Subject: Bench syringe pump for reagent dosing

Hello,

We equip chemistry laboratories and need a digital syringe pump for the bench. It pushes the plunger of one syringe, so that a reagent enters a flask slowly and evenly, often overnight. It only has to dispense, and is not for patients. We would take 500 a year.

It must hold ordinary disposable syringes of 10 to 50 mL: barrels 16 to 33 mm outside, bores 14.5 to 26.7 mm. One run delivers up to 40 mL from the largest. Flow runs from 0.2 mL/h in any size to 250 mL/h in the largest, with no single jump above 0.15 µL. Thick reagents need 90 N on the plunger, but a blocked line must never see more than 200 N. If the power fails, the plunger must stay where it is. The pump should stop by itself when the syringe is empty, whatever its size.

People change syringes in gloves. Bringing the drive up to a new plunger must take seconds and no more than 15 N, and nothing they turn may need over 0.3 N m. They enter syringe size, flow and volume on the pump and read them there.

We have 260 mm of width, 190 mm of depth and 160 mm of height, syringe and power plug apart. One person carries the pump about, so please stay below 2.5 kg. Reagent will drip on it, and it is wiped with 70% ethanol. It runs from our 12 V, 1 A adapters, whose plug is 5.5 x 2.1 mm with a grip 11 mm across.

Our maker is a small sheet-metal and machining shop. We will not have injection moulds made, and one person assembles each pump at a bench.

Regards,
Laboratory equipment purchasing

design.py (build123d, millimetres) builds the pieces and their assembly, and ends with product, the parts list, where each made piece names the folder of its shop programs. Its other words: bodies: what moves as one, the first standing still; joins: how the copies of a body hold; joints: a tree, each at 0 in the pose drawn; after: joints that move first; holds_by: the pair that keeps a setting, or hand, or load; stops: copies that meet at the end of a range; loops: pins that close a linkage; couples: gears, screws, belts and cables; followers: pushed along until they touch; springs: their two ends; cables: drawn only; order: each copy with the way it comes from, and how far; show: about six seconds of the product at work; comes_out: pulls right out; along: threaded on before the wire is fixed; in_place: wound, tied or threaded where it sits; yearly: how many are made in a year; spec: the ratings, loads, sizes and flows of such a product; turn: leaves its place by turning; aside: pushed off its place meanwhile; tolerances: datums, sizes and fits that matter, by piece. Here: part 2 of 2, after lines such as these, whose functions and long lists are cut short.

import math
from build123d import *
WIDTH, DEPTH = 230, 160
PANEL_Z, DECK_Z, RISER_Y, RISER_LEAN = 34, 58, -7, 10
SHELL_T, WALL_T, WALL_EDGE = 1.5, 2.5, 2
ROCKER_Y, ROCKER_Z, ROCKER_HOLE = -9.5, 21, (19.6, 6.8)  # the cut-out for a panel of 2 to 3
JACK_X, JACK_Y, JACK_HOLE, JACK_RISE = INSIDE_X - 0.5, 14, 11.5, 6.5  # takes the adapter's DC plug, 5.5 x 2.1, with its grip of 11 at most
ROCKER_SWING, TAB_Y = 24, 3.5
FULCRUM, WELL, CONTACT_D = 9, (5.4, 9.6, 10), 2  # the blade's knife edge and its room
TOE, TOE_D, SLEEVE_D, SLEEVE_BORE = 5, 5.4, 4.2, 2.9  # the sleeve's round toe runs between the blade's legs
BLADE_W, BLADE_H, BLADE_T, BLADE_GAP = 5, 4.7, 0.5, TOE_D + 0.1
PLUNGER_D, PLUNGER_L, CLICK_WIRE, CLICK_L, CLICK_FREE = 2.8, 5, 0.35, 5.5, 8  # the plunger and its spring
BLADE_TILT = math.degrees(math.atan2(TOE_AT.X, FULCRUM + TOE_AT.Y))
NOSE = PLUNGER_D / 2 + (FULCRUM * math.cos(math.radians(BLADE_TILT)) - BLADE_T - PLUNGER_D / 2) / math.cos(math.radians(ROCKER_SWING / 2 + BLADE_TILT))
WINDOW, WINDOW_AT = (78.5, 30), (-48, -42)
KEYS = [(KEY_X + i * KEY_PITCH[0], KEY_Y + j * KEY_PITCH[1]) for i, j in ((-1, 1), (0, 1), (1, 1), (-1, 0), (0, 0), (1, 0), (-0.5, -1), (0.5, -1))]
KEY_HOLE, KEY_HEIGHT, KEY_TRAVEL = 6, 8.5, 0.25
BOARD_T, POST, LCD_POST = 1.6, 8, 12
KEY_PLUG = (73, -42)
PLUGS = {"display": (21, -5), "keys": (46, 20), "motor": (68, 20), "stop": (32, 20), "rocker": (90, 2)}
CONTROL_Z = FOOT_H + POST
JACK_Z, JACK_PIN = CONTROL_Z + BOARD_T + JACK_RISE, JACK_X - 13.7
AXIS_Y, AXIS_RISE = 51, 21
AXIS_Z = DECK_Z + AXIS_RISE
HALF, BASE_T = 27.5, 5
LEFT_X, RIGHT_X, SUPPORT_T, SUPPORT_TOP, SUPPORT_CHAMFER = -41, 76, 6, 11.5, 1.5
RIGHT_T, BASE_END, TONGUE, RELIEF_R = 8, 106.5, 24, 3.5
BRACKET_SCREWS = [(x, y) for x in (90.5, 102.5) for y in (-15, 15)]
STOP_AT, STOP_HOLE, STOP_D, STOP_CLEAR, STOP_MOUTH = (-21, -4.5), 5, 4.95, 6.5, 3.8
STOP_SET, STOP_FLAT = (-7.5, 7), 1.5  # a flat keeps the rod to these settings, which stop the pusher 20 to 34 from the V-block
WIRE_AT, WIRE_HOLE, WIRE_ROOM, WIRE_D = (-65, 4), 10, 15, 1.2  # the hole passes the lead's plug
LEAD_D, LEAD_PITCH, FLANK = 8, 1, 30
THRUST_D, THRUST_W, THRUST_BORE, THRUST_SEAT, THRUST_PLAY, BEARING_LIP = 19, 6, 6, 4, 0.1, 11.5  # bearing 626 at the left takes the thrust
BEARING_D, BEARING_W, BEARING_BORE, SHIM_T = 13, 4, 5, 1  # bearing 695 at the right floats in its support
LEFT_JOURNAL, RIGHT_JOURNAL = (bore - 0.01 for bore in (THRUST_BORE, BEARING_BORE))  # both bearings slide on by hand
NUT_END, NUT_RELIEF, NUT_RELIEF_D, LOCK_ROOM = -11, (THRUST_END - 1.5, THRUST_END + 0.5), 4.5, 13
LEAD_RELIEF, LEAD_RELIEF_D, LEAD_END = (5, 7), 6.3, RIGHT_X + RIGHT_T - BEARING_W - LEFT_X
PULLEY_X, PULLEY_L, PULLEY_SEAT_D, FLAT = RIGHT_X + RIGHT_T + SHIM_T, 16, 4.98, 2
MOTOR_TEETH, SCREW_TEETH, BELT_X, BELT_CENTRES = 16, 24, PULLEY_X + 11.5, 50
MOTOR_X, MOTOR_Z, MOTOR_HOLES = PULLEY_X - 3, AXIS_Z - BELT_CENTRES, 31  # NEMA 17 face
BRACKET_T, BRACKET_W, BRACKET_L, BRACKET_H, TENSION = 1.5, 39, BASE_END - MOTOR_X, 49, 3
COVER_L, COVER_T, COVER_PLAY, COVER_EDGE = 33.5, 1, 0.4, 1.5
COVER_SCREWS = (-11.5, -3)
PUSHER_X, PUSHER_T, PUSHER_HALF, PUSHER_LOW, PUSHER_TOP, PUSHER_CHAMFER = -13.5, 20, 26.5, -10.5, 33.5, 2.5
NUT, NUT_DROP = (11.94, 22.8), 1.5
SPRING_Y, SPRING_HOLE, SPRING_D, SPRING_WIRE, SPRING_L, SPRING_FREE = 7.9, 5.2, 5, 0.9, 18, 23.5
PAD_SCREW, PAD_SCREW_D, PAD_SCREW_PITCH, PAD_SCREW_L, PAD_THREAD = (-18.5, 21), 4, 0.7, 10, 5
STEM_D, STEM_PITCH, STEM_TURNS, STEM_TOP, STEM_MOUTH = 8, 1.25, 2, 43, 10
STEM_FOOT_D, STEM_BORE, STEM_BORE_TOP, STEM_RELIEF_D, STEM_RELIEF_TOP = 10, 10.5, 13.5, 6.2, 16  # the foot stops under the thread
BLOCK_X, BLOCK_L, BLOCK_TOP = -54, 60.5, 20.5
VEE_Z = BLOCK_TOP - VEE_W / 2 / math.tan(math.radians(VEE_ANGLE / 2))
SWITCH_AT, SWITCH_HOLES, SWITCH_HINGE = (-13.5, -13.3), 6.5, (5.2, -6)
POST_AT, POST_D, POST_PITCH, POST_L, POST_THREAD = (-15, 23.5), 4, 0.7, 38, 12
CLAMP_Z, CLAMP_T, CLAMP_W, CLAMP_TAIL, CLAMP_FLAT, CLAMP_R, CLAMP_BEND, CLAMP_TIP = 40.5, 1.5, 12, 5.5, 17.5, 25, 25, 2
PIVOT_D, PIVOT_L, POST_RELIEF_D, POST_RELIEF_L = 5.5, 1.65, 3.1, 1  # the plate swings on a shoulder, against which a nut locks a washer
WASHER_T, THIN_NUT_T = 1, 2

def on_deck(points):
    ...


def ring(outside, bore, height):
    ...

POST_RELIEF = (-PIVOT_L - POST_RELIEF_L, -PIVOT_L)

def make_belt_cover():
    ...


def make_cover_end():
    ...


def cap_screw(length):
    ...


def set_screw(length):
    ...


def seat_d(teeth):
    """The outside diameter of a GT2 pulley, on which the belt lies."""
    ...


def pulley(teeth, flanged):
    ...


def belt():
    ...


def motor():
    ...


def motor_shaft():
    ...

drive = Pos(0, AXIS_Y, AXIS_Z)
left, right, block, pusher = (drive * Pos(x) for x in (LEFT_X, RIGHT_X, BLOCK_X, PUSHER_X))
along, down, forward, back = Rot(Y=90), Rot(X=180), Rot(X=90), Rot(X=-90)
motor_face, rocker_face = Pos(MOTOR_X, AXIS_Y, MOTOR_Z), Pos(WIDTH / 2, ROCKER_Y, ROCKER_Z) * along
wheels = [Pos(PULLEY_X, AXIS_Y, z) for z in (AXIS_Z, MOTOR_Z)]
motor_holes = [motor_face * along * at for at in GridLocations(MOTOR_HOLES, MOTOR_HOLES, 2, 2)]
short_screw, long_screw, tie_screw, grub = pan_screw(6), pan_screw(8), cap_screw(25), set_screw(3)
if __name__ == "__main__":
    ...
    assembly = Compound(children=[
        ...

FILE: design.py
        *[Pos(x, y, DECK_Z - SHELL_T - BRACKET_T) * down * long_screw for x, y in on_deck(BRACKET_SCREWS)],  # Base screw
        motor_face * along * motor(),  # Motor-1
        motor_face * along * motor_shaft(),  # Motor shaft-1
        *[at * Pos(Z=BRACKET_T) * ring(7, 3.2, 0.5) for at in motor_holes],  # Washer
        *[at * Pos(Z=BRACKET_T + 0.5) * cap_screw(6) for at in motor_holes],  # Motor screw, thread lock
        wheels[0] * along * pulley(SCREW_TEETH, False),  # Screw pulley-1
        wheels[1] * along * pulley(MOTOR_TEETH, True),  # Motor pulley-1
        *[at * Pos(3.5, 0, FLAT + 4) * set_screw(4) for at in wheels],  # Pulley screw, thread lock
        drive * Pos(BELT_X) * belt(),  # Belt-1
        right * make_belt_cover(),  # Belt cover-1
        right * Pos(COVER_L - WALL_T) * make_cover_end(),  # Cover end-1
        *[right * Pos(RIGHT_T / 2, HALF + COVER_T, z) * back * short_screw for z in COVER_SCREWS],  # Pan screw
    ])


def made(name, material, finish, **more):
    return {name: {"folder": name.lower().replace(" ", "_").replace("-", "_"), "material": material, "finish": finish, **more}}


def thread(male, d, pitch, start, end):
    return {"male": male, "d": d, "pitch": pitch, "from": start, "to": end}


def each(name, *numbers):
    return [f"{name}-{n}" for n in numbers]


def put(copies, way, travel):
    return {"put": [copies] if isinstance(copies, str) else copies, "from": way, "travel": travel}


def plug(name, dx=0, dy=0):
    return [PLUGS[name][0] + dx, PLUGS[name][1] + dy, CONTROL_Z + BOARD_T], Z


def harness(d, finish, *places):
    return {"d": d, "finish": finish, "through": [["frame", at, way] for at, way in places]}


def in_sleeve(depth):
    return [pivot - depth * way for pivot, way in zip(ROCKER_PIVOT, SLEEVE_AXIS)]


def act(name, joint, start, end, grip, at, by, curve):
    return {"act": name, "joint": joint, "from": start, "to": end, "grip": grip, "at": at, "hold": "Shell-1", "by": by, "curve": curve, "source": "worked"}


SHEET, BLOCK, STAINLESS, STRIP, ZINC = "aluminium 5052-H32", "aluminium 6061-T6", "stainless steel 303", "stainless steel 304", "galvanised steel DX51D"
SPRING_STRIP = "stainless spring steel 301"
GREY, BLACK, ANODISED = "#a9aba6 paint", "#17171a paint", "#17171a anodised"
X, Y, Z, MX, MY, MZ = [1, 0, 0], [0, 1, 0], [0, 0, 1], [-1, 0, 0], [0, -1, 0], [0, 0, -1]
FOUR, EIGHT = range(1, 5), range(1, 9)
TRAVEL = (LEFT_X + SUPPORT_T + PUSHER_T / 2 - PUSHER_X, RIGHT_X - PUSHER_T / 2 - PUSHER_X)
POST_XY = [BLOCK_X + POST_AT[0], AXIS_Y + POST_AT[1]]
SWITCH_XY = [BLOCK_X + SWITCH_AT[0], AXIS_Y + SWITCH_AT[1]]
STOP_XYZ = [PUSHER_X, AXIS_Y + STOP_AT[0], AXIS_Z + STOP_AT[1]]
ROCKER_PIVOT = [WIDTH / 2, ROCKER_Y, ROCKER_Z]
SLEEVE_AXIS, BLADE_AXIS = (list(Vector(X).rotate(Axis.Z, lean)) for lean in (-ROCKER_SWING / 2, BLADE_TILT))
TURN_A_MM = -360 / LEAD_PITCH * SCREW_TEETH / MOTOR_TEETH
FULL_STROKE = {"stop setting": STOP_SET[0]}
CLAMP_TRAVEL = [CLAMP_Z - POST_L - BLOCK_TOP, CLAMP_Z - PIVOT_L - WASHER_T - THIN_NUT_T - BLOCK_TOP]  # barrels of 33 to 16 are held from -10.6 to 8.9
THRUST = 100
RELEASE_GRIP, CLAMP_GRIP = [PUSHER_X + 10, AXIS_Y, AXIS_Z + STEM_TOP + 8], [POST_XY[0] + 8, POST_XY[1], AXIS_Z + CLAMP_Z + 7.5]
RELEASE_BY = ["Nut spring-1", "Nut spring-2", ["Release stem-1", "Pusher-1"], ["Release stem-1", "Half nut-1"]]
TACTILE, MICRO = "tactile switch 6 x 6 x 8.5, 1.6 N, 12 V 50 mA", "hinge-lever microswitch 12.8 x 5.8, 30 V 0.1 A"
ROCKER = f"snap-in rocker switch 21 x 9.5, 250 V 6 A, 3.5 N (plunger on 1.5 N/mm, wire {CLICK_WIRE}, free length {CLICK_FREE})"
STEPPER = "stepper motor NEMA 17 x 34, 1.8 deg, 0.84 A 5.75 ohm, 0.28 N m"

product = {
    "name": "Digital single-syringe pump",
    "yearly": 500,
    "pieces": {
        **made("Shell", SHEET, GREY), **made("Left wall", SHEET, GREY), **made("Right wall", SHEET, GREY), **made("Pan", ZINC, "zinc steel"),
        **made("Key film", "PET", "#a4a4ac plastic", flexible=True), **made("Window", "PET", "clear"),
        **made("Key board", "FR4", "green plastic"), **made("Control board", "FR4", "green plastic"),
        **made("Base", BLOCK, ANODISED), **made("Left support", BLOCK, ANODISED), **made("Right support", BLOCK, ANODISED), **made("Spacer block", BLOCK, ANODISED),
        **made("V-block", BLOCK, ANODISED, threads=[thread(False, POST_D, POST_PITCH, [*POST_AT, BLOCK_TOP], [*POST_AT, BLOCK_TOP - POST_THREAD])]),
        **made("Pusher", BLOCK, ANODISED, threads=[thread(False, STEM_D, STEM_PITCH, [0, 0, PUSHER_TOP], [0, 0, STEM_BORE_TOP]),
                                                   thread(False, PAD_SCREW_D, PAD_SCREW_PITCH, [-PUSHER_T / 2, *PAD_SCREW], [PAD_THREAD - PUSHER_T / 2, *PAD_SCREW])]),
        **made("Pusher pad", BLOCK, ANODISED),
        **made("Guide rod", STAINLESS, "stainless steel"), **made("Stop rod", STAINLESS, "stainless steel"), **made("Bush", "phosphor bronze", "bronze"),
        **made("Lead screw", "steel C45", "blackened steel", threads=[thread(True, THRUST_BORE, 1, [0, 0, NUT_END], [0, 0, NUT_RELIEF[0]])]),
        **made("Half nut", "brass C360", "brass"), **made("Nut spring", STRIP, "stainless steel"), **made("Spring plate", STRIP, "stainless steel"),
        **made("Release stem", STAINLESS, "stainless steel", threads=[thread(True, STEM_D, STEM_PITCH, [0, 0, STEM_RELIEF_TOP], [0, 0, STEM_TOP])]),
        **made("Clamp screw", "stainless steel 17-4PH", "stainless steel", threads=[thread(True, POST_D, POST_PITCH, [0, 0, -POST_L], [0, 0, POST_RELIEF[0]])]),
        **made("Clamp plate", SPRING_STRIP, "stainless steel"), **made("Knob cap", "PET", "white plastic"),
        **made("Motor bracket", ZINC, "zinc steel"), **made("Belt cover", SHEET, BLACK), **made("Cover end", SHEET, BLACK),
        "Foot": {"bought": "FOOT 12x3"}, "Clinch nut": {"bought": "CLINCH M3"},
        "Display standoff": {"bought": "STANDOFF M3x12"}, "Board standoff": {"bought": "STANDOFF M3x8"},
        "Case screw": {"bought": "truss head screw M3x6", "material": "steel", "finish": "nickel", "threads": [thread(True, 3, 0.5, [0, 0, 0], [0, 0, -6])]},
        "Pan screw": {"bought": "ISO7045 M3x6"}, "Base screw": {"bought": "ISO7045 M3x8", "finish": "nickel"}, "Switch screw": {"bought": "ISO7045 M2x10"},
        "Support screw": {"bought": "ISO10642 M3x12"}, "Block screw": {"bought": "ISO4762 M3x25", "finish": "stainless steel"}, "Motor screw, thread lock": {"bought": "ISO4762 M3x6"},
        "Set screw": {"bought": "ISO4026 M3x3", "finish": "stainless steel"}, "Pulley screw, thread lock": {"bought": "ISO4026 M3x4"}, "Washer": {"bought": "ISO7089 M3"},
        "Stop screw": {"bought": "ISO4026 M3x4", "finish": "stainless steel"}, "Lock nut": {"bought": "ISO7040 M6"},
        "Pad screw": {"bought": "flat knurled thumb screw M4x10, head 16", "material": "stainless steel", "finish": "stainless steel", "threads": [thread(True, PAD_SCREW_D, PAD_SCREW_PITCH, [0, 0, 0], [0, 0, -PAD_SCREW_L])]},
        "Pad pin": {"bought": "dowel pin 3 x 10", "material": "stainless steel", "finish": "stainless steel"},
        "Clamp washer": {"bought": "plain washer 4.3 x 10 x 1", "material": "stainless steel", "finish": "stainless steel"}, "Clamp nut, thread lock": {"bought": "ISO4035 M4", "finish": "stainless steel"},
        "Left bearing outer ring": {"bought": "BEARING 626"}, "Left bearing inner ring": {"bought": "BEARING 626"},
        "Shim": {"bought": "shim washer 5 x 7 x 1", "material": "steel", "finish": "steel"},
        "Bearing outer ring": {"bought": "BEARING 695"}, "Bearing inner ring": {"bought": "BEARING 695"},
        "Clamp knob": {"bought": "press-on knurled knob 16, bore 5", "material": "PA6", "finish": "black plastic"},
        "Release knob": {"bought": "press-on knurled knob 20, bore 6", "material": "PA6", "finish": "black plastic"},
        "Display": {"bought": "character LCD module 20 x 4, 98 x 60, 5 V 0.2 W", "finish": "#4d4a22 plastic", "grams": 75},
        "Key switch": {"bought": TACTILE, "finish": "black plastic", "grams": 0.25}, "Key plunger": {"bought": TACTILE, "finish": "black plastic", "grams": 0.05},
        "Power switch": {"bought": ROCKER, "material": "PA6", "finish": "black plastic", "grams": 3}, "Rocker": {"bought": ROCKER, "material": "PA6", "finish": "black plastic", "grams": 1},
        "Rocker spring": {"bought": ROCKER, "material": "spring steel", "finish": "nickel"}, "Rocker plunger": {"bought": ROCKER, "material": "acetal (POM)", "finish": "white plastic"},
        "Contact blade": {"bought": ROCKER, "material": "brass C260", "finish": "silver"},
        "Stop switch": {"bought": MICRO, "finish": "black plastic", "grams": 0.6}, "Stop lever": {"bought": MICRO, "finish": "stainless steel", "grams": 0.1},
        "Motor": {"bought": STEPPER, "finish": "steel", "grams": 215, "threads": [thread(False, 3, 0.5, [i * MOTOR_HOLES / 2, j * MOTOR_HOLES / 2, 0], [i * MOTOR_HOLES / 2, j * MOTOR_HOLES / 2, -5]) for i in (-1, 1) for j in (-1, 1)]},
        "Motor shaft": {"bought": STEPPER, "finish": "steel", "grams": 6},
        **{name: {"bought": f"GT2 timing pulley, {teeth} teeth, bore 5, {kind}", "material": "aluminium", "finish": "aluminium", "threads": [thread(False, 3, 0.5, [-2.5, 0, 3.5], [-seat_d(teeth) / 2 - 1.8, 0, 3.5])]}
           for name, teeth, kind in (("Screw pulley", SCREW_TEETH, "no outer flange"), ("Motor pulley", MOTOR_TEETH, "flanged"))},
        "DC socket": {"bought": "DC power socket 5.5 x 2.1, board mounting, 24 V 2.5 A", "material": "PBT-GF30", "finish": "black plastic", "grams": 1.5},
        "Grommet": {"bought": "rubber membrane grommet, pierced for the lead, for a 10 mm hole in 1.5 sheet", "material": "rubber", "finish": "black rubber"},
        "Belt": {"bought": "GT2 timing belt 140 x 6", "material": "rubber", "finish": "black rubber"},
    },
    "bodies": {
        "frame": ["Shell-1"],
        "rotor": ["Motor shaft-1", "Motor pulley-1", "Pulley screw, thread lock-2"],
        "lead screw": ["Lead screw-1", "Lock nut-1", "Screw pulley-1", "Pulley screw, thread lock-1", "Left bearing inner ring-1", "Bearing inner ring-1", "Shim-1"],
        "pusher": ["Pusher-1", *each("Bush", 1, 2), *each("Nut spring", 1, 2), "Spring plate-1", *each("Pan screw", 13, 14), "Pusher pad-1", "Pad pin-1", "Pad screw-1"],
        "stop rod": ["Stop rod-1"],
        "stop screw": ["Stop screw-1"],
        "half nut": ["Half nut-1"],
        "release knob": ["Release stem-1", "Release knob-1", "Knob cap-1"],
        "clamp plate": ["Clamp plate-1"],
        "clamp knob": ["Clamp screw-1", "Clamp knob-1", "Clamp washer-1", "Clamp nut, thread lock-1"],
        "stop lever": ["Stop lever-1"],
        "rocker": ["Rocker-1", "Rocker spring-1"],
        "rocker plunger": ["Rocker plunger-1"],
        "contact blade": ["Contact blade-1"],
        **{f"plunger {n}": [f"Key plunger-{n}"] for n in EIGHT},
    },
    "joins": [
        ["Left wall-1", "Shell-1", "weld"], ["Right wall-1", "Shell-1", "weld"], ["Cover end-1", "Belt cover-1", "weld"],  # TIG
        *[[f"Clinch nut-{n}", "Shell-1" if n < 5 else "Pan-1", "press"] for n in EIGHT],
        *[[f"Board standoff-{n}", "Shell-1" if n < 5 else "Pan-1", "press"] for n in EIGHT],
        *[[f"Display standoff-{n}", "Shell-1", "press"] for n in FOUR],
        *[[f"Foot-{n}", "Pan-1", "glue"] for n in FOUR],
        *[[f"Key switch-{n}", "Key board-1", "solder"] for n in EIGHT],
        ["Key film-1", "Shell-1", "glue"], ["Window-1", "Key film-1", "glue"], ["Knob cap-1", "Release knob-1", "glue"],  # self-adhesive
        ["DC socket-1", "Control board-1", "solder"], ["Grommet-1", "Shell-1", "snap"], ["Power switch-1", "Right wall-1", "snap"],
        ["Bush-1", "Pusher-1", "glue"], ["Bush-2", "Pusher-1", "glue"],  # retaining compound, cured on a gauge of the two rods
        ["Release knob-1", "Release stem-1", "press"], ["Clamp knob-1", "Clamp screw-1", "press"], ["Pad pin-1", "Pusher pad-1", "press"],
    ],
    "tolerances": {
        "Lead screw": {"features": [{"at": at, "size": "js6"} for at in ([LEFT_JOURNAL / 2, 0, THRUST_SEAT / 2], [RIGHT_JOURNAL / 2, 0, LEAD_END + BEARING_W / 2])]},
    },
    "joints": [
        {"name": "motor", "type": "hinge", "on": "frame", "moves": "rotor", "at": [MOTOR_X, AXIS_Y, MOTOR_Z], "axis": X, "range": [TURN_A_MM * t for t in TRAVEL[::-1]], "after": FULL_STROKE},
        {"name": "screw", "type": "hinge", "on": "frame", "moves": "lead screw", "at": [LEFT_X, AXIS_Y, AXIS_Z], "axis": X, "range": [-360 * t / LEAD_PITCH for t in TRAVEL[::-1]], "after": FULL_STROKE},
        {"name": "feed", "type": "slide", "on": "frame", "moves": "pusher", "at": [PUSHER_X, AXIS_Y, AXIS_Z], "axis": X, "range": list(TRAVEL), "after": {**FULL_STROKE, "release": 360 * STEM_TURNS}},  # as a hand slides it
        {"name": "release", "type": "screw", "on": "pusher", "moves": "release knob", "at": [PUSHER_X, AXIS_Y, AXIS_Z + PUSHER_TOP], "axis": MZ, "pitch": STEM_PITCH, "range": [0, 360 * STEM_TURNS]},
        {"name": "nut", "type": "slide", "on": "pusher", "moves": "half nut", "at": [PUSHER_X, AXIS_Y, AXIS_Z], "axis": MZ, "range": [0, NUT_DROP]},
        # The clamp screw runs in the V-block; the plate hangs under its collar and swings all round
        {"name": "clamp", "type": "turn-slide", "on": "frame", "moves": "clamp plate", "at": [*POST_XY, AXIS_Z + CLAMP_Z], "axis": MZ, "range": {"slide": CLAMP_TRAVEL, "turn": [-180, 180]}, "comes_out": True},
        {"name": "clamp knob", "type": "hinge", "on": "clamp plate", "moves": "clamp knob", "at": [*POST_XY, AXIS_Z + CLAMP_Z], "axis": MZ, "range": [t * 360 / POST_PITCH for t in CLAMP_TRAVEL]},
        {"name": "stop lock", "type": "screw", "on": "pusher", "moves": "stop screw", "at": STOP_XYZ, "axis": MY, "pitch": 0.5, "range": [0, 2880], "comes_out": True},
        {"name": "stop setting", "type": "slide", "on": "pusher", "moves": "stop rod", "at": STOP_XYZ, "axis": MX, "range": list(STOP_SET), "after": {"stop lock": 180, "motor": TURN_A_MM * 10}, "holds_by": ["Stop screw-1", "Stop rod-1"]},
        {"name": "end stop", "type": "hinge", "on": "frame", "moves": "stop lever", "at": [SWITCH_XY[0] - SWITCH_HINGE[1], SWITCH_XY[1] + SWITCH_HINGE[0], AXIS_Z + STOP_AT[1]], "axis": MZ, "range": [0, 21]},
        {"name": "power", "type": "hinge", "on": "frame", "moves": "rocker", "at": ROCKER_PIVOT, "axis": MZ, "range": [-ROCKER_SWING, 0], "holds_by": ["Rocker plunger-1", "Contact blade-1"]},
        {"name": "contact", "type": "hinge", "on": "frame", "moves": "contact blade", "at": [WIDTH / 2 - FULCRUM, ROCKER_Y, ROCKER_Z], "axis": MZ, "range": [0, 2 * BLADE_TILT]},
        {"name": "click", "type": "slide", "on": "rocker", "moves": "rocker plunger", "at": in_sleeve(TOE), "axis": SLEEVE_AXIS, "range": [0, NOSE + BLADE_T - FULCRUM]},
        *[{"name": f"key {n}", "type": "slide", "on": "frame", "moves": f"plunger {n}", "at": [*at, PANEL_Z], "axis": MZ, "range": [0, KEY_TRAVEL]} for n, at in zip(EIGHT, KEYS)],
    ],
    "stops": [
        {"joint": "feed", "at": TRAVEL[0], "between": ["Pusher-1", "Left support-1"]}, {"joint": "feed", "at": TRAVEL[1], "between": ["Pusher-1", "Right support-1"]},
        *[{"joint": "stop setting", "at": at, "between": ["Stop rod-1", "Stop screw-1"]} for at in STOP_SET],
        {"joint": "release", "at": 0, "between": ["Release stem-1", "Pusher-1"]},
        {"joint": "nut", "at": NUT_DROP, "between": ["Half nut-1", "Spring plate-1"]},  # which also ends the release knob's turn
        *[{"joint": "contact", "at": at, "between": ["Contact blade-1", "Power switch-1"]} for at in (0, 2 * BLADE_TILT)],  # which also end the rocker's swing
    ],
    "loops": [{"between": ["contact blade", "rocker"], "type": "slot", "at": in_sleeve(TOE), "axis": MZ, "along": BLADE_AXIS}],
    "couples": [
        {"follows": "screw", "drive": "motor", "between": ["Screw pulley-1", "Motor pulley-1"], "belt": "Belt-1"},
        {"follows": "feed", "drive": "screw", "ratio": -LEAD_PITCH / 360, "between": ["Half nut-1", "Lead screw-1"]},  # only in mesh: the released pusher slides freely
        {"follows": "clamp.slide", "drive": "clamp knob", "ratio": POST_PITCH / 360, "between": ["V-block-1", "Clamp screw-1"]},
    ],
    "followers": [
        {"joint": "nut", "between": ["Half nut-1", "Release stem-1"], "toward": -1},
        {"joint": "end stop", "between": ["Stop lever-1", "Stop rod-1"], "toward": -1},
        {"joint": "click", "between": ["Rocker plunger-1", "Contact blade-1"], "toward": -1},
    ],
    "cables": [
        harness(4, "grey rubber", plug("display"), ([-20, -10, 22], MX), ([WINDOW_AT[0] - 22, WINDOW_AT[1] + 27.5, PANEL_Z - LCD_POST - BOARD_T - 6], Z)),
        harness(2.5, "grey rubber", plug("keys"), ([70, 6, 30], X), ([87, -25, 29], MY), ([*KEY_PLUG, PANEL_Z - POST + 1], MX)),
        *[harness(1.2, colour, plug("motor", 2.5 * n - 3.75), ([MOTOR_X - 29 + 2 * n - 3, AXIS_Y - 26, MOTOR_Z], Y)) for n, colour in enumerate(("black rubber", "green rubber", "red rubber", "blue rubber"))],
        *[harness(1.3, "red rubber", plug("rocker", 0, 1.25 * i), ([WIDTH / 2 - 17, ROCKER_Y + TAB_Y * i, ROCKER_Z], X)) for i in (-1, 1)],
        *[harness(WIRE_D, "yellow rubber", plug("stop", 1.25 * i), ([10, 38 - i, 28], MX), ([-35, 50 - i, CONTROL_Z - 3], MX),  # a drip loop
                  *[([WIRE_AT[0] + i * WIRE_D / 2, AXIS_Y + WIRE_AT[1], DECK_Z + z], Z) for z in (-4, 7)],
                  ([SWITCH_XY[0] - 4, SWITCH_XY[1] + 5.08 * i, AXIS_Z + STOP_AT[1]], Z)) for i in (-1, 1)],  # the closed contact, so that a broken wire stops the pump
    ],
    "springs": [{"copy": f"Nut spring-{n}", "from": ["pusher", [PUSHER_X, AXIS_Y + y, AXIS_Z + PUSHER_LOW]], "to": ["half nut", [PUSHER_X, AXIS_Y + y, AXIS_Z + PUSHER_LOW + SPRING_L]]}
                for n, y in ((1, -SPRING_Y), (2, SPRING_Y))]
               + [{"copy": "Rocker spring-1", "from": ["rocker", in_sleeve(NOSE - PLUNGER_L - CLICK_L)], "to": ["rocker plunger", in_sleeve(NOSE - PLUNGER_L)]}],
    "order": [
        {"group": "bed", "steps": [{"put": ["Base-1"]}, put("Left support-1", Z, 10), put(each("Support screw", 1, 2), MZ, 20)]},
        {"group": "holder", "steps": [{"put": ["V-block-1"]}, put(["Stop switch-1", "Stop lever-1"], MZ, 25), put(each("Switch screw", 1, 2), MZ, 25)]},
        {"group": "chassis", "steps": [
            {"put": ["Shell-1"]}, put("Left wall-1", MX, 10), put("Right wall-1", X, 10),
            put(each("Clinch nut", *FOUR), MZ, 60), put(each("Display standoff", *FOUR) + each("Board standoff", *FOUR), Z, 40), put("@bed", Z, 10), put(each("Base screw", *FOUR), Z, 40),
            put(["Left bearing outer ring-1", "Left bearing inner ring-1"], MX, 80), put("Lead screw-1", X, 170), put("Lock nut-1", MX, 80), put("Spacer block-1", MX, 80),
            put("@holder", Z, 40), put("Grommet-1", MZ, 5), put(each("Block screw", 1, 2), X, 160), put(each("Block screw", 3, 4, 5, 6), Z, 45), put(each("Guide rod", 1, 2), X, 160)]},
        {"put": ["Pusher-1"]}, put(each("Bush", 1, 2), X, 25), put("Release stem-1", MZ, 65), put("Release knob-1", Z, 15), put("Knob cap-1", Z, 5),
        put("Half nut-1", MZ, 25), put(each("Nut spring", 1, 2), MZ, 20), put("Spring plate-1", MZ, 5), put(each("Pan screw", 13, 14), MZ, 10), put("Stop rod-1", MX, 25), put("Stop screw-1", MY, 10),
        {"group": "pad", "steps": [{"put": ["Pusher pad-1"]}, put("Pad pin-1", X, 12)]},
        put("@pad", MX, 8), put("Pad screw-1", MX, 15),
        {**put("@chassis", MX, 180), "aside": {"Half nut-1": [0, 0, -NUT_DROP]}},  # at the bench the pusher goes onto rods and screw, with its nut released
        put("Right support-1", X, 45), put(each("Block screw", 7, 8), Z, 35), put(each("Set screw", 1, 2), Z, 10),
        put(["Bearing outer ring-1", "Bearing inner ring-1"], X, 45), put("Shim-1", X, 35), put("Screw pulley-1", X, 35), put("Pulley screw, thread lock-1", Z, 10),
        {"group": "geared motor", "steps": [  # the motor is set in its slots on the bench, to a gauge of the belt's centres
            {"put": ["Motor-1", "Motor shaft-1"]}, put("Motor bracket-1", X, 25), put(each("Washer", *FOUR), X, 25), put(each("Motor screw, thread lock", *FOUR), X, 35),
            put("Motor pulley-1", X, 25), put("Pulley screw, thread lock-2", Z, 15)]},
        put("@geared motor", MZ, 60), put(each("Base screw", 5, 6, 7, 8), MZ, 65),
        {"put": ["Belt-1"], "in_place": "threaded"},  # from the motor's pulley up through the slot, and onto the open end of the screw's
        {"group": "cover", "steps": [{"put": ["Belt cover-1"]}, put("Cover end-1", X, 10)]},
        put("@cover", Z, 40), put(each("Pan screw", 15, 16), Y, 12),
        put("Display-1", MZ, 35), put(each("Pan screw", *FOUR), MZ, 30),
        {"group": "keys", "steps": [{"put": ["Key board-1"]}, *[put([f"Key switch-{n}", f"Key plunger-{n}"], Z, 10) for n in EIGHT]]},
        put("@keys", MZ, 35), put(each("Pan screw", 5, 6, 7, 8), MZ, 30),
        {"group": "face", "steps": [{"put": ["Key film-1"]}, put("Window-1", MZ, 5)]},
        put("@face", Z, 30), put(["Power switch-1", "Rocker-1", "Rocker spring-1", "Rocker plunger-1", "Contact blade-1"], X, 25),
        {"group": "controller", "steps": [{"put": ["Control board-1"]}, put("DC socket-1", Z, 5)]},
        {"group": "bottom", "steps": [
            {"put": ["Pan-1"]}, put(each("Clinch nut", 5, 6), Y, 10), put(each("Clinch nut", 7, 8), MY, 10), put(each("Board standoff", 5, 6, 7, 8), MZ, 12),
            put("@controller", Z, 10), put(each("Pan screw", 9, 10, 11, 12), Z, 10), put(each("Foot", *FOUR), MZ, 5)]},
        put("@bottom", MZ, 25), put(each("Case screw", 1, 2), MY, 10), put(each("Case screw", 3, 4), Y, 10),
        {"group": "thumb screw", "steps": [{"put": ["Clamp screw-1"]}, put("Clamp plate-1", MZ, 45), put("Clamp washer-1", MZ, 45), put("Clamp nut, thread lock-1", MZ, 45), put("Clamp knob-1", Z, 15)]},
        put("@thumb screw", Z, 25),
    ],
    "show": [
        {"move": {"power": -ROCKER_SWING}, "seconds": 0.3}, {"move": {"motor": TURN_A_MM * 75}, "seconds": 0.9}, {"move": {"release": 720, "clamp knob": 3600}, "seconds": 0.8}, {"move": {"release": 0}, "seconds": 0.6},
        {"move": {"key 8": KEY_TRAVEL}, "seconds": 0.15}, {"move": {"key 8": 0}, "seconds": 0.15}, {"move": {"motor": TURN_A_MM * -3.5}, "seconds": 3.3, "steady": True},
    ],
    "spec": {
        "size": [234, 164, 130], "grams": 2000,
        "volts": 12, "watts": 8,  # the rating; it draws about 5 W from a mains adapter, an accessory
        "mates": [["V-block-1", "syringe barrel, 16 to 33"], ["DC socket-1", "DC plug 5.5 x 2.1"]], "wetted": [], "meets": ["water", "ethanol"], "range_c": [5, 40],
        "work": [{"drive": "motor", "by": "motor", "out": "feed", "travel": 90, "newtons": THRUST, "rated": 160}],
        "loads": [{"on": "Pusher-1", "newtons": THRUST, "way": X, "at": [PUSHER_X - PUSHER_T / 2, AXIS_Y, AXIS_Z + 31]},
                  {"on": "V-block-1", "newtons": THRUST, "way": MX, "at": [BLOCK_X, AXIS_Y + 16, AXIS_Z + 18]},
                  {"on": "Clamp plate-1", "newtons": 50, "way": Z, "at": [POST_XY[0], AXIS_Y, AXIS_Z + CLAMP_Z - 2]}],
        "acts": [
            {"act": "lift", "mate": "bench", "grip": "Shell-1", "at": [0, -DEPTH / 2, 20], "by": ["weight"], "curve": [[0, 0], [1, 19], [100, 19]], "source": "worked"},
            {"act": "plug in the adapter", "mate": "DC plug 5.5 x 2.1", "at": [WIDTH / 2, JACK_Y, JACK_Z], "hold": "Shell-1", "by": ["contact spring of the bought socket"], "curve": [[0, 0], [4, 2], [6, 10], [9, 7], [10, 15]], "source": "worked"},
            act("switch on", "power", 0, -ROCKER_SWING, "Rocker-1", [WIDTH / 2 + 5, ROCKER_Y + 5.5, ROCKER_Z],
                ["Rocker spring-1", ["Rocker plunger-1", "Contact blade-1"]], [[0, 3.5], [-6, 2], [-14.5, 0], [-23.5, -1.6], [-ROCKER_SWING, 2]]),
            act("release the half nut", "release", 0, 720, "Release knob-1", RELEASE_GRIP, RELEASE_BY, [[0, 3], [285, 3], [295, 110], [710, 140], [720, 200]]),
            act("slide the pusher back", "feed", 0, 75, "Pusher-1", [PUSHER_X, AXIS_Y - PUSHER_HALF, AXIS_Z + 15], [["Bush-1", "Guide rod-1"], ["Bush-2", "Guide rod-2"], "grease"], [[0, 3], [1, 2], [75, 2]]),
            act("swing the clamp plate aside", "clamp.turn", 0, 90, "Clamp plate-1", [POST_XY[0], AXIS_Y + 4, AXIS_Z + CLAMP_Z], [["Clamp plate-1", "Clamp washer-1"]], [[0, 0.05], [90, 0.03]]),
            {"act": "lay the syringe in the V", "mate": "syringe, 10 to 50 mL", "at": [BLOCK_X - BLOCK_L / 2, AXIS_Y, AXIS_Z + VEE_Z], "hold": "V-block-1", "by": ["weight"], "curve": [[0, -0.8], [29, -0.8], [30, 2]], "source": "worked"},
            act("clamp a 20 mL barrel", "clamp knob", 0, 1800, "Clamp knob-1", CLAMP_GRIP, [["Clamp screw-1", "V-block-1"], "barrel under the plate"], [[0, 2], [1550, 2], [1800, 260]]),
            act("engage the half nut", "release", 720, 0, "Release knob-1", RELEASE_GRIP, RELEASE_BY, [[720, 100], [295, 80], [285, 3], [10, 3], [0, 100]]),
            act("key press", "key 8", 0, KEY_TRAVEL, "Key plunger-8", [*KEYS[7], PANEL_Z - POST + KEY_HEIGHT], ["dome of the bought switch", "embossed pad of the film"], [[0, 0.3], [0.15, 2.7], [0.21, 2.3], [KEY_TRAVEL, 4]]),  # the finger presses the film's pad onto the plunger
            act("set the end stop", "stop setting", 0, 5, "Stop rod-1", [PUSHER_X - 15, *STOP_XYZ[1:]], [["Stop rod-1", "Pusher-1"], "grease"], [[0, 0.5], [5, 0.3]]),
        ],
    },
}
